I've just visited a specialist maker of crop-spraying drones, who sells through farm dealers. Customers fit their own drives, pump, flight controller and battery. He needs the rest: a four-arm folding airframe with a 20 litre tank, landing gear and power wiring.

- Volume is 3,000 a year. Works cost should be at most €300.
- The kit should weigh 7.2 kg without the customer's equipment.
- Open, it should measure 1330 × 1140 × 575 mm over the drive units, blades aside, to suit his racks. Folded, it must fit a pickup space of 1100 × 600 mm in plan.
- One person folds it at the field's edge, without tools.
- Drive units clamp on a plain round arm end of 40 mm. Each is 120 mm across, weighs 1.75 kg and turns a 914 mm folding propeller. Each lifts 260 N at peak, and draws 30 A in hover and 124 A for a few seconds at peak.
- The battery is a 51.8 V pack of 172 × 116 × 237 mm, used upright. It weighs about 7 kg and is changed every flight. Its lead ends in an anti-spark connector with 12 mm contacts.
- The pump has four M4 screws on 56 × 48 mm and takes 10 mm hose. Pump and controller together draw 6 A. Some customers add a ground radar low at the front.
- It works in pesticide and fertiliser mist, dust and sun, lands on stubble, and is hosed down daily.
- A dealer must be able to replace a broken arm with hand tools.

He has an assembly hall and a workshop with lathes, mills, saws, welding, a laser, a press brake and a tube bender. Outside firms do his forgings, extrusions, castings, plastics, rubber, composites, circuit boards and coatings.

# The design

**Where the rotors go, and how the arms get out of the way**

I start with the weight in the air: 20 kg of liquid, 7 kg of battery, 7 kg of drive units, 7.2 kg of kit and perhaps 1.5 kg of pump and electronics. That is about 43 kg, or 105 N a rotor in hover. The arms must be sized for the 260 N peak.

The rack size fixes the rotors. With drive units 120 mm across, their axes can stand at most 605 mm to the side and 510 mm fore and aft of the middle. I put them at 604.5 and 509 mm. Front and rear propellers then pass with 1018 − 914 = 104 mm between them. The arms leave the body's corners 38 degrees off the cross axis.

Folding the arms down is out: from pivot to tip an arm is 605 mm long, and its axis is only 351 or 412 mm above the ground. So they swing flat, through 128 degrees, to lie along the body. With all four at one height, two would lie side by side. That costs at least a tube's width on each flank, which makes 609 mm over the drive units, and 600 is allowed. I stack them instead, with the rear arms 61 mm above the front ones. Folded, the aircraft measures 980 × 529 mm over the drive units.

The arm is a 40 × 1.5 mm carbon tube. At the end of its root's spigot it sees 260 N × 487 mm = 127 N m, over a section modulus of 1,683 mm³: 75 MPa. An aluminium tube of that size would weigh 280 g against 163 g, nearly half a kilo over four arms. Carbon corrodes aluminium in wet fertiliser, so the tube gets an inner ply of glass. It is bonded to a cast root and backed by two glass-epoxy dowels, level with the axis, where thrust hardly strains the tube.

**A joint that carries 140 N m and opens by hand**

At the joint's face peak thrust makes 260 × 540 mm = 140 N m. A draw latch would have to hold that over some 50 mm, so 2.8 kN on one hook, and it would rattle as it wore. I use a union nut round the whole joint. An aluminium sleeve on a 50 × 3 mm trapezoidal thread draws the root's flange against the bracket's end. Four and a half turns free it, and it then slides out along the tube. An O-ring inside brakes it there and is meant to keep it from working loose, which a vibration test has to prove.

No hand can preload the face against 140 N m, so form carries the moment: about 61 N/mm round the sleeve's wall (140 N m over π × 27² mm²). The corner behind the thread takes the worst of it. I give it a 1.5 mm radius and estimate 130 MPa there, against a yield of 240.

The pivot stands upright, 29 mm beside the tube's axis. It carries only the unlocked arm, and the bore stays free for the leads. A sprung nylon clip on the rail holds each folded arm.

**Keeping the moment out of the plastic**

For the body I weigh routed carbon plates on milled spacers against one moulding. The plates would still need covers against spray, and €300 doesn't pay for both. So the body is a single tub in PA6-GF30 with 3 mm walls, ribbed inside. At 3,000 a year it bears its mould.

Nylon creeps under a tight screw, though, and the arms pull hard. I therefore bolt the four cast brackets between two aluminium rings, a die-cast rail cover above and a forged brace below. The brace's posts reach through holes in the tub, so those screws clamp metal on metal. Measured to the rings' cross bars, an arm's moment is 155 N m. Its share across the aircraft, over 68 mm between the rings, pushes the upper bar and pulls the lower with about 1.8 kN. I size for 1.9. The upper bar's waist has about 38 mm², so 50 MPa. The rings must also follow the tub's twist in yaw, so the upper one's cross bars and the lower one's side bars are waisted to bend evenly.

**Tank, pack and wires**

The tank drops in from above, its shoulder on the rail cover, and two plates under the brace stop it rising. It is blow-moulded in HDPE, nominally 2.8 mm thick. Rotational moulding would want about 4 mm, which is 43% more weight. The neck is faced and bored afterwards, because blowing leaves it rough inside.

The pack stands behind the tank in a bay of 184 × 118 mm, on a bent aluminium cradle with two straps. It rises 12 mm above the tail cover. Sitting 199 mm behind the middle, it shifts the balance back by 7 × 199 / 43 = 32 mm. The pump and controller at the nose give a little of that back.

The battery connector carries 4 × 30 + 6 = 126 A in hover and 502 A at peak. The bought one is rated at 250 and 600 A. Two pairs of leads run to a rear board, and one pair goes on to a front board with 66 A, or 254 A at peak, through plugs rated at 110 and 300 A. Each arm's leads pass through its bracket into the tube, where a loose coil holds 145 mm to spare; folding takes 70. The rotor lines have no fuse, since a blown one drops the aircraft. Pump and controller have one each.

A 10 mm hose runs from the tank's outlet up to an elbow near the pump. Two skids, each bent from a single 24 × 1.5 mm tube, need no welds. A crossbar between their front legs takes a radar.

**Making and servicing it**

Covers, clips, leg mounts and tube clamps are injection-moulded with about a degree of draft. Brackets, roots and the rail cover are die-cast and machined only at their seats, threads, holes and pivots. That is cheaper at this volume than milling them from solid. The brace needs a stronger alloy, so it is forged with stock all over and milled to shape. Sleeves and pins are turned, flat metal is laser-cut, flat seals are die-cut from sheet, and the two cover gaskets are moulded to follow the rim.

Inserts, boards and clips go into the tub first, then the finished arms, the brace from below, the landing gear, cradle and battery plug. The lower covers follow, then the rail cover, tank, tail cover, canopy and filler cap. To change an arm, the dealer takes off the cover above it, unplugs the leads, pulls the bracket's rubber bung and draws the pivot pin.

**Against the brief**

- Payload: met with the neck as drawn. I reckon 21.2 litres to the neck's rim, and 20 litres stand 12 mm under the strainer.
- Mass: missed. I estimate 8.1 kg against 7.2. The metal rings are part of the price of a cheap moulded body. Will the maker take the 0.9 kg, or pay more than €300 for a lighter body?
- Open plan: met nominally at 1329 × 1138 mm. The margin is 1 to 2 mm, which the frame's own tolerances can use up, so the drive units must be set on the tubes by measuring across the open frame.
- Height: missed. The filler cap's lugs reach 586 mm against 575, and 589 if one stops on the tilted neck's high side. The neck and the roof round it must come down 15 mm, which makes 574; the liquid's level and the strainer's depth then need working out again.
- Folded plan: met at 980 × 529 mm over the drive units. Whether the folded blades lie clear of the other arms is to be tried.
- Folding without tools: met in layout; the grip of wet gloves on the smooth sleeves is to be tried. A clip lets go at an estimated 40 N on the arm's end, so two hook-and-loop straps of 25 × 1200 mm must come in the box for rough roads; the parts list lacks them so far. One ties the front arms' ends together behind the tail, the other the rear arms' ends ahead of the nose.
- Peak thrust: to be tested on a loaded frame. By these sums the sleeve stays below yield, at 130 of 240 MPa. The tube's 75 MPa still needs its maker's strength figure beside it, and fatigue isn't worked out for any of these parts. Nor are the upper ring's bars shown to hold: their 50 MPa leaves out buckling, at 3.4 mm wide, and bending in yaw. Those sums come before release. Full yaw is the tight case: I estimate up to 140 MPa in the brace, with the rotors moving some 25 mm. A die casting yields at 160, and a margin of 1.14 is too thin where a break drops the aircraft. So the brace is forged in 6061-T6, which gives 240 / 140 = 1.7 and costs more.
- Currents, battery, pump and drive interfaces: met, but for the battery's fit and the heat in leads and boards. The fit is missed, since a swollen pack can jam. The pack overhangs its cradle at the back and relies on the bay's walls to stay upright. It has 2 mm of play fore and aft, and 3.4 mm across between the straps, so one that swells by more will jam. Prying it out could start a fire: bay and cradle must grow both lengthways and across by the pack's greatest swelling, still to be found out, with soft pads in the room that pull out if the pack sticks. The rear board stands close behind the bay, so board and tail must move back with its wall. The leads behind the rear bungs bend tighter than I'd like, so they need a wider path. How warm leads and boards run is still to be calculated, and the boards' copper sized by it.
- Spray, dust, sun and washing: to be tested. The tank needs an HDPE grade stabilised against sun, and the PC-ABS covers a paint that keeps out pesticide solvents; neither is specified yet. The tank's roof may blow thin near the parting, above the liquid, so the parison is set to run thicker there.
- Ground radar: met in layout, on the crossbar 183 mm above the ground.
- Landing on stubble: to be tested. The elbow under the tank's outlet hangs only 68 mm above the ground, lower than much stubble stands, so it needs a guard, which is still to be drawn.
- Arm change with hand tools: to be tested. The bungs lie under the rail cover's corners; if the plugs won't pass there, the tank and the rail cover must come off first.
- Volume: the processes suit 3,000 a year.
- Works cost: not costed; quotes must settle it before release. The moulded tub, the castings and carbon in the arm tubes alone serve it; the forged brace adds to it.

**A bay that can trap the pack, a neck that stands too high**

The model that follows still has the tight bay and the high neck. Both hold up its release, as do the outlet elbow's missing guard, the rear leads' tight path, the maker's answer on the mass, the costing, and the open sums and tests.

design.py (build123d, millimetres) builds the pieces and their assembly, and ends with product, the parts list, where each made piece names the folder of its shop programs. Its other words: bodies: what moves as one, the first standing still; joins: how the copies of a body hold; joints: a tree, each at 0 in the pose drawn; after: joints that move first; holds_by: the pair that keeps a setting, or hand, or load; stops: copies that meet at the end of a range; followers: pushed along until they touch; cables: drawn only; order: each copy with the way it comes from, and how far; show: about six seconds of the product at work; comes_out: pulls right out; in_place: wound, tied or threaded where it sits; limbs: a latch, tab or flap that bends as part of its piece; carries: the load of its use; yearly: how many are made in a year; spec: the ratings, loads, sizes and flows of such a product; lead: screwed in along its way; tools: tool points with their payload. Part 1 of 4:

FILE: design.py
"""Four-arm folding airframe with a 20 litre tank, for crop spraying. The nose points to -y."""

import math
from functools import cache

from build123d import *


# Arms. In an arm's own frame X runs out along the tube from the wing's edge, and Y toward the pivot.
ARM_D, ARM_WALL = 40, 1.5  # motor seat: plain 40 mm tube
ARM_START, ARM_END, ROTOR_SEAT = 25, 597, 559  # rotors on their seats are 1580 apart on the diagonal
SWEEP = 38
FOLD = 90 + SWEEP
WING_X, WING_Y = 164, 165
FRONT, REAR = -1, 1
ARM_Z = {FRONT: 351, REAR: 412}
CORNERS = [(1, FRONT), (-1, FRONT), (1, REAR), (-1, REAR)]

# Fold joint: the sleeve is a union nut, which draws the root's flange against the bracket's threaded stub
PIVOT_X, PIVOT_Y, PIVOT_D = -8, 29, 6
LUG_R, LUG_IN, LUG_OUT = 7, 11.3, 17
KNUCKLE_R, KNUCKLE_HALF = 6.5, 10
COLLAR_X, COLLAR_T, COLLAR_Y = -19, 4, (-27, 36)
SHANK_END, SHANK_W, SHANK_H, SHANK_R, SHANK_LEAD_IN = -56, 40, 31, 1.5, 0.8
SHANK_STOCK = 0.85  # top and bottom are milled flat, for the posts of rail cover and brace
SHANK_BORE_W, SHANK_BORE_H, SHANK_BORE_R, SHANK_WEB, SHANK_FLANGE = 16, 26, 3, 3, 6.5
SEAT_X, SEAT_PITCH = -40, (21, 29)  # of the M5 screws in the flanges beside the bore
SHANK_SCREWS = [(SEAT_X + a * SEAT_PITCH[0] / 2, c * SEAT_PITCH[1] / 2) for a, c in ((1, 1), (1, -1), (-1, -1), (-1, 1))]
SOCKET_CLEAR, SOCKET_FRONT, SOCKET_DEPTH, SEAT_UNDER = 0.3, -23.5, 60, 19  # play round the shank; the seat's outer end, and its underside below the arm's axis
SOCKET_TOP, SOCKET_POCKET, SOCKET_PAD, SEAT_HOLE = -6, (34, 42), (-28, 33, 21), 9.8  # the pad backs the seal's recess: its two ends and its top
COLLAR_SEAL_Y, COLLAR_SEAL_T, COLLAR_SEAL_FREE = (-25, 28), 2, 3
LOCK_THREAD, LOCK_PITCH, LOCK_DEPTH, LOCK_FROM, STUB_END = 50, 3, 1.75, 2.5, 19  # Tr 50 x 3, four and a half turns
LOCK_TIP, LOCK_ANGLE, LOCK_CLEAR = 1.1, 30, 0.25  # the groove's floor, the angle of its flanks, and the room over a crest
STUB_FOOT, STUB_BORE, STUB_STOCK = 1, 40, 0.3  # the stub is turned from its end back to its foot
FLANGE_D, STRAP_T, SPIGOT_END, SPIGOT_BORE, BOND_GAP = 46.4, 8.4, 72, (27, 33), 0.1  # the root's spigot is bonded into the tube
DOWEL_X, DOWEL_D, DOWEL_L, DOWEL_HOLE, DOWEL_SUNK = 42, 4, 5, 4.1, 0.2  # two bonded dowels back the bond
SLEEVE_D, SLEEVE_FROM, SLEEVE_TO, SLEEVE_BREAK = 57, 3, 68, 0.5
SLEEVE_CONE, SLEEVE_NECK_D, SLEEVE_BEAD_D, SLEEVE_BEAD_X = (44, 60), 49, 51, 62.5
SLEEVE_BORE, SLEEVE_LAND, FLANGE_ROOM = 40.4, 5, 47
RELIEF_D, RELIEF_FROM, RELIEF_R = 50.8, 18.5, 1.5  # the thread runs out in a round-cornered relief before the shoulder
SLEEVE_HOLLOWS = [(44, 54), (50, 51), (58, 47)]  # behind the shoulder: where each step ends, and its diameter
RING_X, RING_BORE, RING_CORD, RING_GROOVE_D, RING_GROOVE_W = 63.5, 39.5, 3.5, 46.1, 4.5  # the sleeve's friction ring, squeezed 13% on the tube
SLEEVE_MOUTH = 1.5  # a counterbore that passes over the run-out of the stub's thread, so that the shoulder always seats first
SLEEVE_PARK = {FRONT: 118, REAR: 84}  # how far a sleeve is slid out when its arm lies in the clip
PIN_HEAD_D, PIN_HEAD_H, PIN_PLAY, PIN_BREAK, PIN_THREAD, PIN_DRILL = 10, 2, 0.04, 0.3, 7, 9
PIN_SOCKET, PIN_SOCKET_DEPTH, PIN_PILOT, PIN_PILOT_DEPTH = 3.05, 2.5, 3.1, 3  # a socket for a 3 mm hexagon key, as in ISO 4762, and its pilot hole with room for the chips
BUSH_OD, BUSH_L, BUSH_FLANGE, BUSH_T = 8, 8, 12, 1
BUNG_L, BUNG_FLANGE, BUNG_GRIP = 4, 2, 0.4
LEAD_D, SIGNAL_D, TRUNK_D, SIGNAL_TRUNK_D = 5, 3, 6, 4  # 10 AWG, two-core, 8 AWG and three-core wire
BUNG_HOLES = {1: (0, -2), -1: (0, -8.5), 0: (0, 4)}  # of plus, minus and signal, one above the other

# Moulding
DRAFT, FINE_DRAFT, THREAD_DRAFT, CAST_DRAFT = (math.tan(math.radians(angle)) for angle in (1, 0.6, 0.7, 1.7))
FRAME_WALL, FLOOR_T, COVER_WALL, RIB_T, WEB_T = 3, 3.5, 2.2, 2, 2.5
CLEAR = {3: 3.4, 4: 4.5, 5: 5.5}  # clearance holes for metric screws
INSERT_L, INSERT_DEPTH = 6, 7.5  # heat-set inserts

# Main frame: its rim climbs toward the tail
RIM_Z, RIM_RISE = 413, 0.18
NOSE_X, NOSE_Y, NOSE_RIM_Z, NOSE_KINK_Y = 59, -337, 323, -305
CHEEK_X, CHEEK_Y = 140, -259
RAIL_X, RAIL_Y = 152, 98
HIP_X, HIP_Y, TAIL_X, TAIL_Y = 137, 265, 86, 316
TAIL_LEVEL_Y, TAIL_FLOOR_Y, TAIL_LIP_Z = 183, 296, 418
FLOOR_Z, FLOOR_KINK_Y = {FRONT: 315, REAR: 378}, 172
WING_ROOT, WING_TIP, WING_WALL, WING_CORNER = -35, 34, COLLAR_X, 40
WING_FLAT = 3.5  # off each wing's corner, for the mould's gates
PACK, PACK_PLAY = (172, 116, 237), 2  # the user's cased 14-cell pack of 22 Ah, upright
PARTITION_Y, BAY_FRONT = 132, 141  # the wall between tank and battery, and where the pack begins
BAY_X, BAY_Y, BAY_CHAMFER = 92, BAY_FRONT + PACK[1] + PACK_PLAY, 4
OPENING = [(90, -121), (127, -74), (127, 74), (BAY_X, 119), (BAY_X, BAY_Y)]  # for tank and battery
TANK_STOP_HALF, TANK_STOP_Y = 70, -117.9  # a lip on the opening's front wall, 0.6 ahead of the tank
COVER_EDGE, COVER_BLEND = {FRONT: -121, REAR: 131}, 1.9
GASKET_T, GASKET_FREE = 1.6, 2.2
NOSE_RIBS_X, NOSE_RIBS_Y, NOSE_RIB_H = (0, 42), (-276, -241, -164), 8
ZIGZAG_Y, ZIGZAG_STEP, ZIGZAG_RIBS, RAIL_RIB_DROP = -77, 19.5, 8, 16  # slanting ribs stiffen the rails against twist; the leads pass over them
LADDER_X, LADDER_Z = (0, 52, OPENING[0][0]), 379  # crossed ribs do the same behind the nose, and run into the opening's corners
LADDER_RAMP, LADDER_LOW_Z = (61, 0.56), 371  # their front wall steps down under the leads, and runs on to the sockets
WEB_STAGGER = 10  # the web to the opening's slanted wall starts clear of the socket's corner, so that no lump forms there
WEDGE_ANGLE, WEDGE_H, WEDGE_R = 55, 38, 1.5  # sharper and taller corners between ribs and walls are rounded
DRAIN_D, DRAINS = 3, [(14, -236), (52, -236), (100.5, 156)]  # at the low ends of nose and tail
PUMP_AT, PUMP_HOLES = (0, -204, FLOOR_Z[FRONT]), (56, 48)  # four M4 inserts under the nose, for the user's pump
GROMMETS = [(75, -222), (-70, -259)]  # for the pump's leads, and into the chin for the camera's
GROMMET_HOLE, GROMMET_PANEL, GROMMET_BORE, GROMMET_D, GROMMET_LIP, GROMMET_SKIN = 20, 1.5, 15, 25, 2, 0.8
HATCH_Y, HATCH_HOLE, HATCH_SIZE, HATCH_SCREW_X = 279, (84, 22), (114, 34), 50
HATCH_GAP, HATCH_SEAL_FREE, HATCH_SEAL_W = 1, 1.5, 4.2

# Rail cover and brace: a cast ring and a forged one, screwed over and under the four shanks. They carry the arms' moments as a couple, and the moulded frame hangs on them
TIE_W, TIE_RAIL_W, TIE_RAIL_X, TIE_FLARE, TIE_R = 10, 6, 135, 84, 30  # the width of the brace's cross and side bars; where a cross bar widens into its corner, and the blend there
TIE_WAIST, TIE_WAIST_Y, TIE_RAIL_Y = 4.5, 45, 105  # the side bars are waisted, so that they bend evenly as the frame twists; where the waist ends, and where the bar does
TIE_Y = {FRONT: -142, REAR: BAY_FRONT - TIE_W / 2}  # in front, the bars' lines meet on the arms' axes
PAD_X, PAD_Y, PAD_WALL_GAP = 122, 166, 0.5  # a corner's pad ends in a flat
POST_D, POST_WALL, POST_FREE, POST_SEAT, POST_FILLET, LIMITER_D = 10, 2, 1.5, 1.2, 0.8, 9  # posts on the screws; the brace's reach through the frame's seat, so that no screw clamps nylon
SEAT_WALL = 5  # the walls between the brace's posts, on which a seat bears as the frame twists
RAIL_COVER_T, RAIL_COVER_LAP, RAIL_COVER_GAP, RAIL_COVER_X = 2.5, 5, 0.3, 85  # it runs on under both gaskets
BAR_W, BAR_WAIST, BAR_WAIST_X, BAR_H, BAR_DRAFT = 4.8, 3.4, 15, 12, 2  # the cover's cross bars stand as far over it as under it
BAR_FLARE, BAR_HALF, BAR_END_W = {FRONT: 86, REAR: 76}, {FRONT: 116, REAR: BAY_X + 1}, {FRONT: 9, REAR: 8.4}
BAR_RAMP, BAR_RUN_OUT = {FRONT: 0.8, REAR: 1.5}, {FRONT: (111, 130), REAR: (BAY_X + 0.5, BAY_X + 0.5)}  # where the ramps of a bar's top and underside aim
COVER_POST_D, COVER_POST_TAP, COVER_POST_DRILL = 6.5, 7.5, 9  # M3, for canopy and tail cover
RAIL_GASKET_T, RAIL_GASKET_FREE, RAIL_GASKET_W, RAIL_GASKET_BRIDGE = 1, 1.5, 3.4, (-21, 40)  # the middle and length of the bridge between its strips
RAIL_SCREW_X, RAIL_SCREWS_Y, RAIL_SCREW_SUNK, RAIL_PAD_D, RAIL_PAD_DROP = 144, (-57, 19, 95), 0.7, 8, 4.4
BRACE_T, BRACE_GAP, BRACE_GUSSET = 4, 0.3, 28

# Canopy, row by row: y, the middle ridge's height, then (x, z) of valley, crest and three points down the flank
CANOPY_ROWS = [
    (-345, 341, (55, 339), (107, 330), (122, 325), (150, 314), (192, 297)),
    (-322, 371, (55, 368), (105, 357), (121, 351), (148, 340), (192, 321)),
    (-295, 399, (53, 394), (103, 382), (119, 374), (146, 362), (192, 343)),
    (-260, 428, (50, 421), (99, 409), (117, 395), (143, 378), (192, 357)),
    (-220, 452, (46, 443), (92, 437), (113, 411), (142, 395), (192, 374)),
    (-180, 473, (42, 463), (84, 461), (110, 430), (140, 411), (192, 387)),
    (-140, 491, (38, 480), (76, 483), (108, 448), (138, 426), (192, 395)),
    (-112, 502, (36, 491), (71, 497), (107, 459), (137, 434), (192, 399)),
]
CANOPY_SCREWS = [(59, -322, 357), (126, -254, 381), (140, -150, 408)]  # x, y, top of the boss, which for the last stands on the rail cover
WELL_D = 7

# Tail cover, battery plug
TAIL_TOP, TAIL_FLAT_X, TAIL_SIDE_FALL, TAIL_REAR_FALL, TAIL_BLEND = 483, 100, 0.43, 0.26, 20
TAIL_SCREWS = [(140, 149, 455), (74, 297, 464)]
PLUG_X, PLUG_Y, PLUG_DECK_Z, PLUG_DECK = 116, 229, 466, (102, 64)  # the deck's inner edge and length
PLUG_SIZE, PLUG_NOSE, PLUG_PITCH, PLUG_CONTACT = (20, 40, 16), (18, 38, 14), 20, 12  # QS12 battery connector
HOLDER_EAR, HOLDER_WALL, HOLDER_EAR_T = (6, -28), 2, 2.5
PLUG_CLAMP_T, PLUG_CLAMP_DROP, PLUG_CLAMP_EAR_T, PLUG_CLAMP_GAP, PLUG_CLAMP_PLAY = 2, 6, 3, 0.4, 0.3  # its gap to the tail cover, and its play round the plug's nose
FLAP_REACH, FLAP_DROOP, FLAP_T, FLAP_DEPTH, FLAP_GRIP = 24, 40, 1.6, 7.5, 0.8

# Chin cover
CHIN_Z, CHIN_RISE, CHIN_LEAN, CHIN_SIDE_LEAN = 268, 0.24, 24, 11
CHIN_BACK_Y, CHIN_CHEEK_Y = -243, -200
CAMERA_HALF, CAMERA_Y, CAMERA_Z = 51, -298, 284
CAMERA_BOSS_X, CAMERA_BOSS_Y, CAMERA_BOSS_H = 17, -313, 6
CAMERA_LEAD_D, CHIN_DRAIN = 12, (57, -303)
CHIN_SCREWS = [(72, -294), (102, -256)]

# Tank
TANK_WALL, TANK_R, TANK_BLENDS = 2.8, 8, (5, 4, 2, 3)  # blends round waist, key ribs, shoulder and neck
TANK_TOP, TANK_FLOOR, TANK_BACK, TANK_LEAN = 533, 115, 130, 0.164  # 21.2 litres to the neck's rim; 20 litres stand 12 mm under the strainer
LIP_Y, LIP_Z, BED_Y = -137, 503, -72
SHOULDER_X, SHOULDER_Z, TOP_X, TOP_Y = 171, 465, 95, (-98, 72)
CREASE_X, CREASE_Z = 106, 520  # where the raised top meets the shoulder
WAIST_X, WAIST_Z, FOOT_X, SUMP_X, SUMP_Y = 121, 248, 91, 40, 56
KEY_X, KEY_W, KEY_TOP = 126.4, 30, 335
GRIP_HALF, GRIP_Y, GRIP_Z = 46, -102, 512
NECK_AT, NECK_TILT = (-79, 14, 535), 11
NECK_BASE_D, NECK_D, NECK_H = 116, 96, 29  # the neck's foot is a plain cone, so that it leaves the mould
NECK_PITCH, NECK_TURNS, NECK_THREAD_Z, NECK_RIDGE, NECK_TIP, NECK_ANGLE = 6, 2, 11, 2.7, 1.6, 40
NECK_BORE, NECK_BORE_DEPTH = 91, 28  # bored after blowing
OUTLET_AT = (4, -16, TANK_FLOOR)
OUTLET_D, OUTLET_PITCH, OUTLET_L, OUTLET_HEAD, OUTLET_HOLE = 20, 1.5, 26, 28, 20.5  # M20 x 1.5 bulkhead fitting
CAP_SEAL_T, OUTLET_SEAL_T = 2.1, 2  # as squeezed

# Caps and strainer
CAP_D, CAP_H, CAP_WALL, CAP_LOBE, CAP_BAND = 107, 34, 3, 4.5, 19
CAP_CLEAR, CAP_THREAD_TIP, CAP_THREAD_TURNS = 0.6, 1.9, 5  # the room round the neck and over its ridge
CAP_LUG_R, CAP_LUG_H, CAP_BOSS_D, CAP_BOSS_H, CAP_WELL_D = (34, 55), 7, 30, 3.5, 16
CAP_STEP_D, CAP_STEP_H, CAP_SLOT, CAP_SLOT_Z = 60, 0.8, (26, 3), 6
VENT_STEM, VENT_D, VENT_SEAT_T, VENT_HOLE, VENT_HOLES, VENT_CIRCLE = 3, 17, 2.5, 2.5, 6, 9.6
NUT_D, NUT_H, NUT_WALL, NUT_RIBS = 42, 19, 3, 12
STRAINER_D, STRAINER_FOOT_D, STRAINER_H, STRAINER_WALL, STRAINER_SKIRT = 76, 68, 40, 1.5, 6
STRAINER_WINDOWS, STRAINER_SPOKE, STRAINER_HUB, STRAINER_RIM = 6, 3, 12, 60
AIR_HOLE, AIR_HOLES, AIR_CIRCLE, SCREEN_D, SCREEN_T = 3.5, 18, 81, 64, 0.4

# Push-in elbows for 10 mm hose
HOSE_D, ELBOW_D, ELBOW_AXIS, ELBOW_REACH = 10, 18, 16.5, 27
ELBOW_BORE, ELBOW_COLLAR, ELBOW_INSERT = 7, 3, 21
PORT_D, PORT_PITCH, PORT_L = 13.16, 1.337, 7  # G1/4
FEED_AT, FEED_CLIP_Y = (-13, -111, 291), -129
FEED_CLIP_REACH, FEED_CLIP_W, FEED_CLIP_T = 17, 12, 1.4

# Arm clips
CLIP_Y = {FRONT: -22, REAR: 56}
CLIP_SEAT_X, CLIP_DROP, CLIP_W, CLIP_MOUTH = RAIL_X - 1, 24, 24, 34.4
CLIP_JAW, CLIP_TAPER = 3.5, 1.4  # a jaw is thicker at its root and thinner at its lip, so that it bends evenly
CLIP_FOOT, CLIP_SCREW_Y = (3.8, 46, 32), 16

# Landing gear. A skid is drawn flat, as (y, z) corners, then leant and toed out.
SKID_D, SKID_WALL, SKID_X, SKID_LEAN, SKID_TOE, LEG_RAKE = 24, 1.5, 172, 10.3, 1.5, 20
SKID_CORNERS = [(-284, 87), (-248, 0), (-128, 0), (-46, 90), (110, 90), (196, 0), (372, 0)]
SKID_BEND = 54  # one radius for all bends, as tight as the tube bears
CROSSBAR_Z, TEE_WALL, TEE_HALF, TEE_REACH, TEE_SCREW, TEE_GAP = 183, 2, 20, 38, 24, 1
MOUNT_L, MOUNT_WALL, MOUNT_T, MOUNT_BOLTS, MOUNT_STOP, MOUNT_CROSS = 46, 3, 4, (-21, 27), 10, 33

# Battery cradle and tank retainers
SHEET_T, BEND_R = 2, 2
CRADLE_X, CRADLE_Y, CRADLE_Z, CRADLE_TOP, CRADLE_EAR = 91, (133, 204), 256, 361, 116
CRADLE_SCREWS = [(107, 168), (107, 195)]
CRADLE_SLOT_W, CRADLE_SLOT_PITCH, CRADLE_SLOTS_Z = 14, 22, ((269, 281), (289, 343))
STRAP_Y, STRAP_Z, STRAP_W, STRAP_WEB, STRAP_SLOT = 187, 349.5, 25, 1.3, (26, 3)  # the battery's straps
STRAP_FOLDS, STRAP_HEM = (474, 385, 460), (4, 8)  # the heights at which a stowed strap turns and ends
RETAINER_X, RETAINER_SCREW_X, RETAINER_SCREW_Y, RETAINER_W, RETAINER_BOSS_D = (WAIST_X + 1.5, 147), 141.5, 14, 40, 8

# Electrics
VOLTS = 51.8
BOARD_SIZE, BOARD_HOLES, BOARD_R, BOARD_T = {FRONT: (130, 48), REAR: (130, 40)}, {FRONT: (116, 34), REAR: (116, 28)}, 4, 2
BOARD_AT = {FRONT: (0, -192, 331), REAR: (0, 284, 404)}
QS8_SIZE, QS8_PITCH, QS8_PIN, QS8_CONTACT, QS8_PLUG_H = (12.5, 25, 18), 13, 6, 8, 14
MOTOR_SOCKET_X, TRUNK_SOCKET_X, INLETS_X, SIGNAL_Y = 45, -27, (9, 27), {FRONT: 18.5, REAR: 16}
PLATE_AT, PLATE_SIZE, PLATE_HOLES = (0, -272, 338), (96, 64), (84, 52)
LEAD_PLUG_L, COIL_FROM, COIL_R, COIL_PITCH, COIL_TURNS = 26, 200, 12, 60, 4  # the coil holds 145 mm of spare lead


def rim_z(y):
    return RIM_Z + RIM_RISE * y


def arm_plane(side, end):
    c, s = math.cos(math.radians(SWEEP)), math.sin(math.radians(SWEEP))
    return Plane((side * WING_X, end * WING_Y, ARM_Z[end]), x_dir=(side * c, end * s, 0), z_dir=(0, 0, -side * end))


def on_wing(end, along, across):
    """A point of the right wing at that end, in plan."""
    return tuple(arm_plane(1, end).from_local_coords((along, across, 0)))[:2]


def both_sides(half):
    """Points of the right half, and their mirror images in the order that closes an outline."""
    return [*half, *[(-p[0], *p[1:]) for p in reversed(half)]]


def inset(outline, by):
    """An anticlockwise outline with each side moved inward."""
    moved = []
    for a, b, c in zip(outline[-1:] + outline[:-1], outline, outline[1:] + outline[:1]):
        u, v = (Vector(b) - Vector(a)).normalized(), (Vector(c) - Vector(b)).normalized()
        moved.append(tuple(Vector(b) + Vector(-u.Y - v.Y, u.X + v.X) * (by / (1 + u.dot(v))))[:2])
    return moved


def walled(outline, wall, lean, r=0):
    """An upright prism that has the outline, less wall, at the frame's rim, and narrows upward by lean."""
    with BuildPart() as prism:
        loft([Face(Wire.make_polygon([(x, y, rim_z(y) + h) for x, y in inset(outline, wall + lean * h)])) for h in (-110, 130)], ruled=True)
        if r:
            fillet([e for e in prism.edges() if abs(e.tangent_at().Z) > 0.9], r)
    return prism.part


def across(profile):
    """A side profile (y, z), run across the whole width."""
    with BuildPart() as block:
        with BuildSketch(Plane.YZ):
            Polygon(*profile, align=None)
        extrude(amount=300, both=True)
    return block.part


def peg(x, y, root, tip, d, draft=DRAFT):
    """An upright boss or core pin that is d across at its tip."""
    wide = d / 2 + draft * abs(tip - root)
    return Solid.make_cone(wide, d / 2, abs(tip - root), Plane((x, y, root), z_dir=(0, 0, tip - root)))


def rib(a, b, root, tip, t=RIB_T, draft=FINE_DRAFT):
    """An upright rib from a to b, t thick at its tip."""
    run = Vector(b) - Vector(a)
    with BuildPart() as web:
        for z, grow in ((root, 2 * draft * abs(tip - root)), (tip, 0)):
            with BuildSketch(Plane((Vector(a) + Vector(b)) / 2 + Vector(0, 0, z), x_dir=run, z_dir=(0, 0, 1))):
                Rectangle(run.length + grow, t + grow)
        loft(ruled=True)
    return web.part


def tapered(plane, size, r, length, draft=FINE_DRAFT):
    """A rounded rectangle on the plane, drawn along its normal and narrowing by the draft (widening, if that is negative)."""
    more, wide_end = (-draft * abs(length), length) if draft < 0 else (0, 0)
    with BuildPart() as block:
        with BuildSketch():
            RectangleRounded(size[0] + 2 * more, size[1] + 2 * more, r + more)
        extrude(amount=abs(length), taper=math.degrees(math.atan(abs(draft))))
    return plane.offset(wide_end).location * Rot(0 if length * draft > 0 else 180, 0, 0) * block.part


def faceted(facets, wall=0, r=0):
    """The body that lies wall inside all the facets (point, outward normal), its outside edges rounded to r."""
    with BuildPart() as body:
        Box(1400, 1400, 1400)
        for at, normal in facets:
            split(bisect_by=Plane(at, z_dir=normal).offset(-max(r, wall)), keep=Keep.BOTTOM)
        if r:
            offset(amount=r - wall, kind=Kind.ARC)
    return body.part


def paired(*facets):
    """Facets of the right side, with those of the left."""
    return [((s * at[0], *at[1:]), (s * n[0], *n[1:])) for at, n in facets for s in (1, -1)]


def turned(profile, axis=Axis.Z):
    """A half section revolved: (r, z) about Z, or (x, r) about X."""
    with BuildPart() as body:
        with BuildSketch(Plane.XZ):
            Polygon(*profile, align=None)
        revolve(axis=axis)
    return body.part


# ---- Body ----

RIM_PLANE = Plane((0, 0, RIM_Z), x_dir=(1, 0, 0), z_dir=(0, -RIM_RISE, 1))
NOSE_PLAN = [(NOSE_X, NOSE_Y), (CHEEK_X, CHEEK_Y), on_wing(FRONT, 0, WING_ROOT)]
TAIL_PLAN = [on_wing(REAR, 0, WING_ROOT - 10), (HIP_X, HIP_Y), (TAIL_X, TAIL_Y)]
WING_PLAN = {end: [on_wing(end, WING_WALL, WING_ROOT), on_wing(end, WING_WALL, WING_CORNER)] for end in (FRONT, REAR)}


def wing_corner(end):
    """The two ends of the flat on a wing's corner, from the nose toward the tail."""
    corner = Vector(WING_PLAN[end][1])
    ends = [corner + (Vector(p) - corner) * (WING_FLAT / (corner.X - p[0])) for p in (WING_PLAN[end][0], (RAIL_X, end * RAIL_Y))]
    return sorted((tuple(p)[:2] for p in ends), key=lambda p: p[1])


FRAME_PLAN = both_sides([*NOSE_PLAN, WING_PLAN[FRONT][0], *wing_corner(FRONT), (RAIL_X, -RAIL_Y), (RAIL_X, RAIL_Y), *wing_corner(REAR), WING_PLAN[REAR][0], on_wing(REAR, 0, WING_ROOT), *TAIL_PLAN])


def wing_wall_at(end, y, inward=0):
    (x0, y0), (x1, y1) = (on_wing(end, WING_WALL - inward, across) for across in (WING_ROOT, WING_CORNER))
    return (x0 + (x1 - x0) * (y - y0) / (y1 - y0), y)


def round_the_bay(half):
    """A U-shaped outline, from the right half of its outside."""
    return both_sides([(BAY_X - BAY_CHAMFER, BAY_Y), (BAY_X, BAY_Y - BAY_CHAMFER), (BAY_X, COVER_EDGE[REAR]), *half])


SEAL_PLAN = {
    FRONT: both_sides([*NOSE_PLAN, WING_PLAN[FRONT][0], wing_wall_at(FRONT, COVER_EDGE[FRONT])]),
    REAR: round_the_bay([wing_wall_at(REAR, COVER_EDGE[REAR]), WING_PLAN[REAR][0], on_wing(REAR, 0, WING_ROOT), *TAIL_PLAN]),
}
COVER_PLAN = {
    FRONT: both_sides([*NOSE_PLAN, on_wing(FRONT, 0, WING_TIP), (on_wing(FRONT, WING_WALL, WING_CORNER)[0] + 3, COVER_EDGE[FRONT])]),
    REAR: round_the_bay([(on_wing(REAR, 0, WING_TIP)[0] - 4, COVER_EDGE[REAR]), on_wing(REAR, 0, WING_TIP), *TAIL_PLAN]),
}


def below_rim(lift=0):
    """All that lies under the frame's rim, which dips at the nose and runs level at the tail."""
    dip = (rim_z(NOSE_KINK_Y) - NOSE_RIM_Z) / (NOSE_KINK_Y - NOSE_Y)
    line = [(500, rim_z(TAIL_LEVEL_Y)), (TAIL_LEVEL_Y, rim_z(TAIL_LEVEL_Y)), (NOSE_KINK_Y, rim_z(NOSE_KINK_Y)), (NOSE_Y + 5, NOSE_RIM_Z + 5 * dip - 3), (-500, NOSE_RIM_Z + 5 * dip - 3)]
    return across([(-500, 200), (500, 200), *[(y, z + lift) for y, z in line]])


def floor_z(y):
    share = min(max((y + FLOOR_KINK_Y) / (2 * FLOOR_KINK_Y), 0), 1)
    return FLOOR_Z[FRONT] + share * (FLOOR_Z[REAR] - FLOOR_Z[FRONT])


def above_floor(wall=0):
    line = [(-400, FLOOR_Z[FRONT]), (-FLOOR_KINK_Y, FLOOR_Z[FRONT]), (FLOOR_KINK_Y, FLOOR_Z[REAR]), (TAIL_FLOOR_Y, FLOOR_Z[REAR]), (2 * TAIL_Y - TAIL_FLOOR_Y, 2 * TAIL_LIP_Z - FLOOR_Z[REAR])]
    return across(inset([*line, (line[-1][0], 650), (-400, 650)], wall))


@cache
def frame_tub(wall):
    """The frame's outside, or what lies wall inside it; open upward."""
    with BuildPart() as tub:
        add(walled(FRAME_PLAN, wall, -DRAFT, 2))
        add(above_floor(wall * FLOOR_T / FRAME_WALL), mode=Mode.INTERSECT)
        add(walled(both_sides(OPENING), -wall, DRAFT, 6 + wall), mode=Mode.SUBTRACT)
    return tub.part


ARMS = [arm_plane(*corner).location for corner in CORNERS]
WINGS = [Plane(arm_plane(*corner).origin, x_dir=arm_plane(*corner).x_dir, z_dir=(0, 0, 1)).location for corner in CORNERS]
COLLAR_H, SEAL_FLOOR = 2 * (LUG_OUT + 2), COLLAR_X - COLLAR_SEAL_T


def collar():
    """The bracket's collar, which carries the barrel and the lugs."""
    return tapered(Plane.YZ.offset(COLLAR_X).shift_origin((COLLAR_X, sum(COLLAR_Y) / 2, 0)), (COLLAR_Y[1] - COLLAR_Y[0], COLLAR_H), 2.5, COLLAR_T)


def socket_housing():
    """The block under a bracket's shank, low enough for the leads to pass over it."""
    half, back = SHANK_W / 2 + SOCKET_CLEAR + FRAME_WALL, SHANK_END - FRAME_WALL - SOCKET_CLEAR
    return tapered(Plane(((back + WING_WALL) / 2, 0, SOCKET_TOP)), (WING_WALL - back, 2 * half), FRAME_WALL, -SOCKET_DEPTH, -FINE_DRAFT)


def socket_pad(hand):
    low, high, top = SOCKET_PAD
    return tapered(Plane(((SOCKET_FRONT + WING_WALL) / 2, hand * (low + high) / 2, top)), (WING_WALL - SOCKET_FRONT, high - low), 1, -SOCKET_DEPTH - top, -FINE_DRAFT)


def socket_trough():
    """The shank lies on this trough's floor; it has play at its sides, and stops on two shoulders."""
    bung = SHANK_BORE_W / 2 + 4
    half = [(SHANK_END - FRAME_WALL - 2, bung), (SHANK_END - 0.1, bung), (SHANK_END - 0.1, SHANK_W / 2 + SOCKET_CLEAR), (SOCKET_FRONT, SHANK_W / 2 + SOCKET_CLEAR)]
    plan = [*[(x, -y) for x, y in half], *half[::-1]]
    with BuildPart() as trough:
        for z in (-SHANK_H / 2, SHANK_H):
            with BuildSketch(Plane.XY.offset(z)):
                Polygon(*inset(plan, -FINE_DRAFT * (z + SHANK_H / 2)), align=None)
        loft(ruled=True)
    return trough.part


def socket_pocket(grow=0):
    """The room under the seat, for the brace's posts."""
    return tapered(Plane((SEAT_X, 0, grow - SEAT_UNDER)), [side + 2 * grow for side in SOCKET_POCKET], 2, SEAT_UNDER - SOCKET_DEPTH, -FINE_DRAFT)


def socket_window():
    """What a slide forms as it draws square to the rail: the seal's recess and the shank's window."""
    flare, side, top = math.tan(math.radians(SWEEP + 2)), SHANK_W / 2 + SOCKET_CLEAR, SHANK_H / 2 + SOCKET_CLEAR
    rooms = [(SOCKET_FRONT - 0.5, (-side, side - 0.3), top, SEAL_FLOOR),
             (SEAL_FLOOR, (COLLAR_SEAL_Y[0] - 0.5, COLLAR_SEAL_Y[1] + 0.5), COLLAR_H / 2 + SOCKET_CLEAR, COLLAR_X + 1)]
    with BuildPart() as window:
        for start, (low, high), half, stop in rooms:
            for x in (start, stop):
                y, z = high + flare * (x - start), half + DRAFT * (x - start)
                with BuildSketch(Plane.YZ.offset(x)):
                    Polygon((low, -z), (y, -z), (y, z), (low, z), align=None)
            loft(ruled=True)
    return window.part


def clip_plane(side, end):
    """X points outward from the rail; the foot stands CLIP_DROP from the arm, toward the rail's middle."""
    return Plane((side * CLIP_SEAT_X, CLIP_Y[end], ARM_Z[end] - end * CLIP_DROP), x_dir=(side, 0, 0), z_dir=(0, 0, -end))


def clip_seat():
    """What a slide takes out of the rail for one clip: a flat seat and the holes for two inserts."""
    with BuildPart() as seat:
        add(tapered(Plane.YZ, (CLIP_FOOT[1] + 1, CLIP_FOOT[2] + 1), 4.5, 120, -FINE_DRAFT))
        with Locations(*[Plane.YZ.location * Pos(s * CLIP_SCREW_Y, 0) for s in (1, -1)]):
            add(insert_hole(0, 0, 0, -1, 4))
    return seat.part


def insert_hole(x, y, z, way, size):
    return peg(x, y, z, z + way * INSERT_DEPTH, size + 0.9, 0.05 / INSERT_DEPTH)


def hole_grid(at, spacing):
    return [(at[0] + sx * spacing[0] / 2, at[1] + sy * spacing[1] / 2, at[2]) for sy in (-1, 1) for sx in (-1, 1)]


COVER_SEATS = both_sides(CANOPY_SCREWS) + both_sides(TAIL_SCREWS)
BOARD_SEATS = [seat for end in (FRONT, REAR) for seat in hole_grid(BOARD_AT[end], BOARD_HOLES[end])]
PLATE_SEATS = hole_grid(PLATE_AT, PLATE_HOLES)
PLUG_Z = PLUG_DECK_Z - COVER_WALL - PLUG_CLAMP_GAP - PLUG_CLAMP_T
HOLDER_Z = PLUG_Z - PLUG_CLAMP_DROP
HOLDER_SEATS = [(PLUG_X + s * HOLDER_EAR[0], PLUG_Y + s * HOLDER_EAR[1], HOLDER_Z - HOLDER_EAR_T) for s in (1, -1)]
CHIN_SEATS = both_sides([(x, y, FLOOR_Z[FRONT]) for x, y in CHIN_SCREWS])
HATCH_SEATS = both_sides([(HATCH_SCREW_X, HATCH_Y, FLOOR_Z[REAR])])
CRADLE_SEATS = both_sides([(x, y, CRADLE_TOP) for x, y in CRADLE_SCREWS])
RETAINER_SEATS = both_sides([(RETAINER_SCREW_X, NECK_AT[1] + s * RETAINER_SCREW_Y, KEY_TOP + SHEET_T + 0.5) for s in (1, -1)])
FEED_SEAT = (FEED_AT[0] - FEED_CLIP_REACH, FEED_CLIP_Y, FEED_AT[2] + ELBOW_D / 2 + FEED_CLIP_T)
CLIP_SEATS = [tuple(clip_plane(*corner).from_local_coords((0, s * CLIP_SCREW_Y, 0))) for corner in CORNERS for s in (1, -1)]
RAIL_SEATS = both_sides([(RAIL_SCREW_X, y, rim_z(y) - RAIL_PAD_DROP) for y in RAIL_SCREWS_Y])
WING_SEATS = [seat for seat in COVER_SEATS if abs(seat[0]) >= HIP_X]  # these stand on the rail cover
TOP_INSERTS = [seat for seat in COVER_SEATS if seat not in WING_SEATS] + BOARD_SEATS + PLATE_SEATS + HOLDER_SEATS + RAIL_SEATS
UNDER_INSERTS = {3: CHIN_SEATS + HATCH_SEATS, 4: CRADLE_SEATS + hole_grid(PUMP_AT, PUMP_HOLES), 5: [FEED_SEAT]}


def socket_webs(side, end):
    """Webs tie a socket to both walls of the rail and to the opening's slanted wall, and a lower one, which the arm's leads cross, to the wall across the frame."""
    wall, back = SHANK_W / 2 + SOCKET_CLEAR + WEB_T / 2 + 0.4, SHANK_END - 1.8
    corner, top = on_wing(end, back, wall), rim_z(end * RAIL_Y) - RAIL_RIB_DROP
    (x0, y0), (x1, y1) = OPENING[:2] if end == FRONT else OPENING[2:4]
    lines = [(on_wing(end, back - 1, wall), on_wing(end, WING_WALL, wall), top - 4), (corner, (OPENING[1][0] + 2, end * OPENING[2][1]), top - 4.5), (corner, (RAIL_X - 1.5, end * (RAIL_Y - 2)), top - 5),
             ((corner[0] - 1, corner[1] - end * WEB_STAGGER), ((x0 + x1) / 2 + 1, (y0 + y1) / 2 + end), top - 8),
             (on_wing(end, back, -wall), (OPENING[0][0] + 1, OPENING[0][1] - 1) if end == FRONT else (BAY_X + 1, PARTITION_Y), ARM_Z[end] + SOCKET_TOP - 1)]
    if end == FRONT:  # the crossed ribs' front wall ends on this one
        lines.append((on_wing(end, back - 1, -wall), on_wing(end, WING_WALL, -wall), ARM_Z[end] + SOCKET_PAD[2]))
    return [rib((side * a[0], a[1]), (side * b[0], b[1]), floor_z(min(a[1], b[1])) - 1, z, WEB_T) for a, b, z in lines]


def frame_ribs():
    """A grid on the nose's floor, crossed ribs behind it, zigzags in the rails, and the sockets' webs."""
    floor, rung = FLOOR_Z[FRONT], NOSE_RIBS_Y[2]
    lanes = sorted({s * x for x in NOSE_RIBS_X for s in (1, -1)})
    ribs = [rib((-170, y), (170, y), floor, floor_z(y) + FLOOR_T + NOSE_RIB_H) for y in NOSE_RIBS_Y[:2]]
    ribs += [rib((x, NOSE_Y), (x, rung), floor, floor + FLOOR_T + NOSE_RIB_H + 2) for x in lanes]
    ramps = faceted(paired(((LADDER_RAMP[0], 0, LADDER_Z), (LADDER_RAMP[1], 0, 1)))) + faceted([((0, 0, LADDER_LOW_Z), (0, 0, 1))])
    back = COVER_EDGE[FRONT] - 1.5
    ribs.append(rib((-OPENING[1][0] - 1, rung), (OPENING[1][0] + 1, rung), floor, LADDER_Z) & ramps)
    for side in (1, -1):
        for inner, outer in zip(LADDER_X, LADDER_X[1:]):
            ribs += [rib((side * inner, rung), (side * outer, back), floor, LADDER_Z - 1), rib((side * inner, back), (side * outer, rung), floor, LADDER_Z - 2) & Pos(0, 0, -1) * ramps]
        zigzag = [(side * (OPENING[1][0] + 1.5 if k % 2 else RAIL_X - 1.5), ZIGZAG_Y + k * ZIGZAG_STEP) for k in range(ZIGZAG_RIBS + 1)]
        ribs += [rib(a, b, floor_z(a[1]) - 1, rim_z(b[1]) + 1 - RAIL_RIB_DROP) & below_rim(-RAIL_RIB_DROP) for a, b in zip(zigzag, zigzag[1:])]
    return [web & below_rim(-1.5) for web in ribs] + [web for corner in CORNERS for web in socket_webs(*corner)]


def wedges(body):
    """The tall edges at which a rib runs into a wall at a sharp angle."""
    normals = {}
    for face in body.faces():
        for edge in face.edges():
            if edge.length > WEDGE_H and abs(edge.tangent_at().Z) > 0.99:
                normals.setdefault(edge, []).append(face.normal_at(edge.center()))
    return [edge for edge, pair in normals.items() if pair[0].get_angle(pair[-1]) > 180 - WEDGE_ANGLE]


REBATE = RAIL_COVER_T + RAIL_GASKET_T


def partition():
    """It ends under the rail cover's rear bar."""
    return rib((-BAY_X - 1.5, PARTITION_Y), (BAY_X + 1.5, PARTITION_Y), rim_z(PARTITION_Y), floor_z(PARTITION_Y) + 1, RIB_T) & below_rim(-REBATE)


def tank_stop():
    """The full tank leans on this lip when the nose is down."""
    back = OPENING[0][1] - 1
    middle = (back + TANK_STOP_Y) / 2
    return rib((-TANK_STOP_HALF, middle), (TANK_STOP_HALF, middle), rim_z(middle) + 1, rim_z(middle) - FRAME_WALL, TANK_STOP_Y - back) & below_rim()


RAIL_COVER_ENDS = {end: COVER_EDGE[end] + end * RAIL_COVER_LAP for end in (FRONT, REAR)}
REBATE_PLAN = [(RAIL_COVER_X, RAIL_COVER_ENDS[FRONT]), (300, RAIL_COVER_ENDS[FRONT]), (300, RAIL_COVER_ENDS[REAR]), (BAY_X + 10, RAIL_COVER_ENDS[REAR]),
               (BAY_X + 10, BAY_FRONT + BAY_CHAMFER), (RAIL_COVER_X, BAY_FRONT + BAY_CHAMFER)]


def rail_rebates():
    """The rails' walls end lower, so that the cover lies flush with the rim on its gasket."""
    with BuildPart() as rebates:
        add(walled(REBATE_PLAN, -RAIL_COVER_GAP, -DRAFT))
        mirror(about=Plane.YZ)
        add(below_rim(-REBATE), mode=Mode.SUBTRACT)
    return rebates.part


@cache
def make_main_frame():
    housing, trough, pocket, window = socket_housing(), socket_trough(), socket_pocket(), socket_window()
    with BuildPart() as inside:
        add(frame_ribs() + [wing * housing for wing in WINGS] + [wing * socket_pad(-side * end) for wing, (side, end) in zip(WINGS, CORNERS)])
        add([wing * trough for wing in WINGS], mode=Mode.SUBTRACT)
        add([peg(x, y, floor_z(y) + 1, z, 9, FINE_DRAFT) for x, y, z in TOP_INSERTS if (x, y, z) not in RAIL_SEATS])
        add([tapered(Plane((x + math.copysign(5, x), y, z)), (18, 8.4), 4, floor_z(y) - z, -FINE_DRAFT) for x, y, z in RAIL_SEATS])
        add([tapered(Plane((x, y, floor_z(y))), (2 * INSERT_DEPTH + 5, 10), 3, z + 4.5 - floor_z(y)) for x, y, z in CLIP_SEATS])
        add(frame_tub(FRAME_WALL / 2), mode=Mode.INTERSECT)
    with BuildPart() as frame:
        add(frame_tub(0))
        add(below_rim(), mode=Mode.INTERSECT)
        add(frame_tub(FRAME_WALL), mode=Mode.SUBTRACT)
        add(inside.part)
        add(tank_stop())
        add(rail_rebates(), mode=Mode.SUBTRACT)
        add(partition())
        fillet(wedges(frame.part), WEDGE_R)
        # bosses for the inserts that are set from below
        for size, seats in UNDER_INSERTS.items():
            blind_ends = [(x, y, z + INSERT_DEPTH + 2.5) for x, y, z in seats]
            add([peg(x, y, floor_z(y) + 1.5, z, size + 6) for x, y, z in blind_ends if z > floor_z(y) + 2] + [peg(x, y, floor_z(y) + 1.5, z, size + 6) for x, y, z in seats if z < floor_z(y) - 1])
            add([insert_hole(*seat, 1, size) for seat in seats]
                + [peg(x, y, floor_z(y) + 12, z, 4.5) for x, y, z in blind_ends if z <= floor_z(y) + 2], mode=Mode.SUBTRACT)
        # holes for the inserts that are set from above; their bosses are cored from below
        add([insert_hole(*seat, -1, 3) for seat in TOP_INSERTS], mode=Mode.SUBTRACT)
        add([peg(x, y, floor_z(y) - 1, z - INSERT_DEPTH - 2.5, 4.8, FINE_DRAFT) for x, y, z in TOP_INSERTS], mode=Mode.SUBTRACT)
        add([peg(x - math.copysign(5, x), y, floor_z(y) - 1, z - 5.5, 4.4, FINE_DRAFT) for x, y, z in CLIP_SEATS], mode=Mode.SUBTRACT)
        # arm sockets and clip seats
        add([wing * pocket for wing in WINGS] + [arm * window for arm in ARMS], mode=Mode.SUBTRACT)
        add([wing * peg(x, y, -SEAT_UNDER - 1, 1 - SHANK_H / 2, SEAT_HOLE) for wing in WINGS for x, y in SHANK_SCREWS], mode=Mode.SUBTRACT)
        add([clip_plane(*corner).location * clip_seat() for corner in CORNERS], mode=Mode.SUBTRACT)
        # bolt holes of the leg mounts, and the hatch under the rear board
        with Locations(*[mount_plane(*corner).location * Pos(x, 0, 0) for corner in CORNERS for x in MOUNT_BOLTS]):
            Cylinder(CLEAR[5] / 2, 2 * FLOOR_T + 1, mode=Mode.SUBTRACT)
        add(tapered(Plane((0, HATCH_Y, FLOOR_Z[REAR])), HATCH_HOLE, 5, FLOOR_T, DRAFT), mode=Mode.SUBTRACT)
        # drains, and the grommets' holes in a thinner floor
        add([peg(x, y, floor_z(y) - 1, floor_z(y) + FLOOR_T + 1, DRAIN_D) for x, y in both_sides(DRAINS)], mode=Mode.SUBTRACT)
        with Locations(*[(x, y, FLOOR_Z[FRONT] + FLOOR_T) for x, y in GROMMETS]):
            CounterBoreHole(GROMMET_HOLE / 2, GROMMET_D / 2 + 1, FLOOR_T - GROMMET_PANEL, FLOOR_T)
    return frame.part


def make_grommet():
    """A blind grommet, whose skin is pierced for the user's lead; z = 0 is the panel's outer face."""
    with BuildPart() as grommet:
        with Locations((0, 0, GROMMET_LIP / 2), (0, 0, -GROMMET_PANEL - GROMMET_LIP / 2)):
            Cylinder(GROMMET_D / 2, GROMMET_LIP)
        fillet(grommet.edges(), 0.4 * GROMMET_LIP)
        with Locations((0, 0, -GROMMET_PANEL / 2)):
            Cylinder(GROMMET_HOLE / 2, GROMMET_PANEL)
        with Locations((0, 0, GROMMET_LIP - GROMMET_SKIN)):
            Cylinder(GROMMET_BORE / 2, 2 * GROMMET_LIP + GROMMET_PANEL, align=(Align.CENTER, Align.CENTER, Align.MAX), mode=Mode.SUBTRACT)
    return grommet.part


@cache
def canopy_skin(wall):
    """All that lies under the canopy's top, or wall below it."""
    grid = [[Vector(0, y, ridge), *[Vector(x, y, z) for x, z in points]] for y, ridge, *points in CANOPY_ROWS]
    sections = []
    for k, row in enumerate(grid):
        half = []
        for i, point in enumerate(row):
            along = grid[min(k + 1, len(grid) - 1)][i] - grid[max(k - 1, 0)][i]
            outward = row[min(i + 1, len(row) - 1)] - row[max(i - 1, 0)]
            half.append(point - Vector(0, 0, wall / outward.cross(along).normalized().Z))
        left = [Vector(-p.X, p.Y, p.Z) for p in half]
        with BuildLine() as section:
            Spline(left[2], left[1], (left[1] + half[0]) / 2, half[0], (half[1] + half[0]) / 2, half[1], half[2])
            Spline(half[2:])
            Polyline(half[-1], (half[-1].X, half[-1].Y, 280), (left[-1].X, left[-1].Y, 280), left[-1])
            Spline(left[:1:-1])
        sections.append(Face(section.wire()))
    with BuildPart() as skin:
        loft(sections)
    return skin.part


def brow(body):
    """The edges where a cover's top meets its skirt."""
    skirt = {edge for face in body.faces() if abs(face.normal_at().Z) < 2 * DRAFT for edge in face.edges()}
    return [edge for face in body.faces() if face.normal_at().Z > 0.3 for edge in face.edges() if edge in skirt]


def canopy_body(wall, outline=COVER_PLAN[FRONT]):
    """The canopy's outside, or what lies wall inside that; open downward."""
    with BuildPart() as body:
        add(walled(outline, wall, DRAFT, 2))
        split(bisect_by=Plane((0, COVER_EDGE[FRONT], rim_z(COVER_EDGE[FRONT])), z_dir=(0, -1, -TANK_LEAN)).offset(wall))
        add(canopy_skin(wall), mode=Mode.INTERSECT)
        if not wall:
            fillet(brow(body.part), COVER_BLEND)
    return body.part


def cover_rooms(body, end):
    """A cover's sealed room, and the rooms under the eaves that reach over the fold joints."""
    with BuildPart() as rooms:
        add(body(COVER_WALL))
        split(bisect_by=RIM_PLANE.offset(-40))
        add(walled(SEAL_PLAN[end], 0, -DRAFT), mode=Mode.SUBTRACT)
        add(body(COVER_WALL, SEAL_PLAN[end]))
    return rooms.part


def screw_wells(seats):
    """For the cover's screws: the outsides of the wells, and their bores."""
    outsides = [peg(x, y, z + 40, z, WELL_D + 2 * COVER_WALL - 0.8) for x, y, z in both_sides(seats)]
    bores = [peg(x, y, z + 40, z + COVER_WALL, WELL_D) + peg(x, y, z + COVER_WALL + 1, z - 1, CLEAR[3], 0.001) for x, y, z in both_sides(seats)]
    return outsides, bores


@cache
def make_canopy():
    wells, bores = screw_wells(CANOPY_SCREWS)
    with BuildPart() as rooms:
        add(cover_rooms(canopy_body, FRONT))
        add(wells, mode=Mode.SUBTRACT)
    with BuildPart() as canopy:
        add(canopy_body(0))
        add(below_rim(GASKET_T), mode=Mode.SUBTRACT)
        add(rooms.part, mode=Mode.SUBTRACT)
        add(bores, mode=Mode.SUBTRACT)
    return canopy.part

def tail_body(wall, outline=COVER_PLAN[REAR]):
    """The tail cover's outside with its facets and the plug's deck, or what lies wall inside that; open downward."""
    facets = [((0, 0, TAIL_TOP), (0, 0, 1)), ((0, BAY_Y + 6, TAIL_TOP), (0, TAIL_REAR_FALL, 1)), *paired(((TAIL_FLAT_X, 0, TAIL_TOP), (TAIL_SIDE_FALL, 0, 1)))]
    with BuildPart() as body:
        add(walled(outline, wall, DRAFT, 2))
        add(faceted(facets, wall, TAIL_BLEND), mode=Mode.INTERSECT)
        if not wall:
            fillet(brow(body.part), COVER_BLEND)
        add(tapered(Plane((PLUG_DECK[0] + 50, PLUG_Y, PLUG_DECK_Z - wall)), (100 + 2 * wall, PLUG_DECK[1] + 2 * wall), 3 + wall, 30, -4 * DRAFT), mode=Mode.SUBTRACT)
    return body.part


@cache
def make_tail_cover():
    wells, bores = screw_wells(TAIL_SCREWS)
    with BuildPart() as rooms:
        add(cover_rooms(tail_body, REAR))
        add(wells, mode=Mode.SUBTRACT)
    with BuildPart() as cover:
        add(tail_body(0))
        add(below_rim(GASKET_T), mode=Mode.SUBTRACT)
        add(rooms.part, mode=Mode.SUBTRACT)
        add(bores, mode=Mode.SUBTRACT)
        # the cover lifts off over the battery plug
        add(tapered(Plane((PLUG_X, PLUG_Y, PLUG_DECK_Z)), (PLUG_NOSE[0] + 0.8, PLUG_NOSE[1] + 0.8), 3.4, -COVER_WALL, DRAFT), mode=Mode.SUBTRACT)
    return cover.part


def cover_gasket(end):
    with BuildPart() as gasket:
        add(walled(SEAL_PLAN[end], 0.2, 0, 2))
        add(walled(SEAL_PLAN[end], FRAME_WALL, 0, 2), mode=Mode.SUBTRACT)
        add(below_rim(GASKET_FREE), mode=Mode.INTERSECT)
        add(below_rim(), mode=Mode.SUBTRACT)
    return gasket.part


def make_canopy_gasket():
    return cover_gasket(FRONT)


def make_tail_gasket():
    return cover_gasket(REAR)


BRACE_PLANE = Plane((0, 0, floor_z(0) - BRACE_GAP - BRACE_T), x_dir=(1, 0, 0), z_dir=(0, floor_z(0) - floor_z(1), 1))  # its underside
BRACE_OPENING = [(TIE_RAIL_X - TIE_RAIL_W / 2 - dx, TIE_Y[end] - end * (TIE_W / 2 + dy)) for end in (FRONT, REAR) for dx, dy in ((BRACE_GUSSET, 0), (0, BRACE_GUSSET))[::-end]]
POSTS = [(corner[1], *tuple((wing * Pos(spot)).position)[:2]) for corner, wing in zip(CORNERS, WINGS) for spot in SHANK_SCREWS]
BRACE_HEADS = [(x, y, floor_z(y) - BRACE_GAP - BRACE_T - POST_SEAT) for _, x, y in POSTS]
COVER_HEADS = [(x, y, rim_z(y) + POST_SEAT) for end, x, y in POSTS if abs(y - COVER_EDGE[end] - end * FRAME_WALL / 2) > POST_D / 2]  # a post under a gasket has no screw


def on_slope(plane, plan):
    """Points in plan, as a sketch on a sloping plane needs them."""
    return [(x, y / plane.z_dir.Z) for x, y in plan]


def ring_plate(plane, outside, inside, way, t, draft=3):
    """A ring on its parting plane, from the right halves of its outlines (x, y, corner radius); it narrows as it rises (way 1) or falls."""
    with BuildPart() as plate:
        for outline, mode, taper in ((outside, Mode.ADD, draft), (inside, Mode.SUBTRACT, -draft)):
            corners = both_sides(outline)
            with BuildSketch(plane):
                with BuildLine():
                    FilletPolyline(on_slope(plane, [corner[:2] for corner in corners]), radius=[corner[2] for corner in corners], close=True)
                make_face()
            extrude(amount=t, dir=(0, 0, way), taper=taper, mode=mode)
    return plate.part


def pad_outline(end, wall_to):
    """The outer edge of a ring's corner, from its flat along the wing's wall."""
    inward = FRAME_WALL + PAD_WALL_GAP
    return [(PAD_X, end * PAD_Y, 5), (*wing_wall_at(end, end * PAD_Y, inward), 2), (*wing_wall_at(end, wall_to, inward), 1)]


def pedestals(plate, way, wall, walls_short, posts_short, tie_short):
    """At each socket four posts reach from the plate, which lies on the side way of the shank, to so far short of it. A wall joins each pair along the arm, and a lower one the inner two."""
    parts = []
    for k in range(0, len(POSTS), len(SHANK_SCREWS)):
        end, (a, b, c, d) = POSTS[k][0], [post[1:] for post in POSTS[k:k + len(SHANK_SCREWS)]]
        root, face = ARM_Z[end] + way * SOCKET_DEPTH, ARM_Z[end] + way * SHANK_H / 2
        parts += [peg(*spot, root, face + way * posts_short, POST_D, CAST_DRAFT) for spot in (a, b, c, d)]
        parts += [rib(*ends, root, face + way * short, t, CAST_DRAFT) for *ends, t, short in ((b, c, wall, walls_short), (d, a, wall, walls_short), (c, d, POST_WALL, tie_short))]
    with BuildPart() as body:
        add(parts)
        split(bisect_by=plate, keep=Keep.BOTTOM if way > 0 else Keep.TOP)
    return body.part


def pedestal_feet(ring):
    """The edges where the pedestals stand on a ring."""
    face = max(ring.faces(), key=lambda f: len(f.inner_wires()))
    return [edge for wire in face.inner_wires().sort_by(SortBy.LENGTH)[:-1] for edge in wire.edges()]


def cover_bar(end):
    """Tall, so that it doesn't buckle, and waisted, so that it bends evenly as the frame twists; it runs out in ramps where the cover widens.
    The front one's underside widens, and runs on into the posts. The rear one widens backward only, away from the partition."""
    half, middle = BAR_HALF[end], rim_z(TIE_Y[end]) - RAIL_COVER_T / 2
    widths = [(BAR_WAIST_X, BAR_WAIST), (BAR_FLARE[end], BAR_W), (half, BAR_END_W[end])]
    shift = (BAR_END_W[end] - BAR_W) / 2 if end == REAR else 0
    right = [(x, TIE_Y[end] + s * w / 2 + (shift if x == half else 0)) for s in (-1, 1) for x, w in widths[::-s]]
    with BuildPart() as bar:
        for way, run_out in zip((1, -1), BAR_RUN_OUT[end]):
            with BuildSketch(RIM_PLANE):
                Polygon(*on_slope(RIM_PLANE, both_sides(right)), align=None)
            extrude(amount=BAR_H / 2 - way * RAIL_COVER_T / 2, dir=(0, 0, way), taper=BAR_DRAFT)
            add(faceted(paired(((run_out, 0, middle), (BAR_RAMP[end], 0, way)))), mode=Mode.INTERSECT)
    return bar.part


@cache
def rail_cover_casting(stock=0):
    """It closes both rails, beds the tank's shoulder, and is the strut between the sockets: thrust presses its bars with 1.9 kN.
    The gaskets of canopy and tail cover are squeezed on it."""
    front, rear, half, waist, bay = RAIL_COVER_ENDS[FRONT], RAIL_COVER_ENDS[REAR], BAR_W / 2 - 0.1, BAR_WAIST / 2 - 0.2, BAY_FRONT + BAY_CHAMFER
    outside = [(BAR_WAIST_X, TIE_Y[FRONT] - waist, TIE_R), (TIE_FLARE + 10, TIE_Y[FRONT] - half, TIE_R), *pad_outline(FRONT, front), (*wing_wall_at(FRONT, front), 1), (*WING_PLAN[FRONT][1], 1),
               (RAIL_X, -RAIL_Y, 12), (RAIL_X, RAIL_Y, 12), (*WING_PLAN[REAR][1], 1), (*wing_wall_at(REAR, rear), 1), *pad_outline(REAR, rear)[::-1],
               (BAY_X + FRAME_WALL + 1, bay, 6), (BAY_X - 2, bay, 3), (TIE_FLARE - 2, TIE_Y[REAR] + half, 12), (BAR_WAIST_X, TIE_Y[REAR] + waist, TIE_R)]
    inside = [(BAR_WAIST_X, TIE_Y[FRONT] + waist, TIE_R), (TIE_FLARE + 14, TIE_Y[FRONT] + half, 9), (TIE_FLARE + 14, front, 3), (RAIL_COVER_X, front, 1), (RAIL_COVER_X, OPENING[0][1], 1), (*OPENING[0], 6),
              *[(*corner, TIE_R) for corner in OPENING[1:3]], (*OPENING[3], 3), (BAY_X, TIE_Y[REAR] - half, 13), (BAR_WAIST_X, TIE_Y[REAR] - waist, TIE_R)]
    with BuildPart() as cover:
        add(ring_plate(RIM_PLANE, outside, inside, -1, RAIL_COVER_T))
        add(pedestals(RIM_PLANE.offset(-RAIL_COVER_T / 2), 1, POST_WALL, POST_FREE, -stock, 2 * POST_FREE))
        fillet(pedestal_feet(cover.part), POST_FILLET)
        add([cover_bar(end) for end in (FRONT, REAR)])
        add([peg(x, y, z - POST_SEAT - 1.3, z, POST_D - 0.6, CAST_DRAFT) for x, y, z in COVER_HEADS])
        # posts for the screws of canopy and tail cover; pads that stop it on the frame, with countersinks
        add([peg(x, y, rim_z(y) - 1.3, z, COVER_POST_D, CAST_DRAFT) for x, y, z in WING_SEATS])
        add([peg(x, y, rim_z(y) - 1.3, z, RAIL_PAD_D, CAST_DRAFT) for x, y, z in RAIL_SEATS])
        with Locations(*[(x, y, rim_z(y) - RAIL_SCREW_SUNK) for x, y, _ in RAIL_SEATS]):
            add(turned([(0, 2), (3.5, 2), (3.4, 0), (CLEAR[3] / 2 + 0.1, -1.6), (CLEAR[3] / 2, -RAIL_PAD_DROP), (0, -RAIL_PAD_DROP)]), mode=Mode.SUBTRACT)
    return cover.part


def make_rail_cover():
    with BuildPart() as cover:
        add(rail_cover_casting())
        with Locations(*COVER_HEADS):
            Hole(CLEAR[5] / 2)
        with Locations(*WING_SEATS):
            add(turned([(0, 0), (1.5, 0), (1.5, -COVER_POST_TAP), (1.25, -COVER_POST_TAP), (1.25, -COVER_POST_DRILL), (0, -COVER_POST_DRILL - 0.7)]), mode=Mode.SUBTRACT)
    return cover.part


def make_rail_gasket():
    """A strip on each wall of a rail, and a bridge that keeps the two together."""
    opening = both_sides(OPENING)
    with BuildPart() as gasket:
        with BuildSketch():
            Polygon(*on_slope(RIM_PLANE, FRAME_PLAN), align=None)
            Polygon(*on_slope(RIM_PLANE, inset(FRAME_PLAN, RAIL_GASKET_W)), align=None, mode=Mode.SUBTRACT)
            Polygon(*on_slope(RIM_PLANE, inset(opening, -RAIL_GASKET_W)), align=None)
            with Locations((0, RAIL_GASKET_BRIDGE[0])):
                Rectangle(2 * RAIL_X, RAIL_GASKET_BRIDGE[1])
            Polygon(*on_slope(RIM_PLANE, opening), align=None, mode=Mode.SUBTRACT)
            Polygon(*on_slope(RIM_PLANE, REBATE_PLAN), align=None, mode=Mode.INTERSECT)
        extrude(amount=RAIL_GASKET_FREE)
    return gasket.part
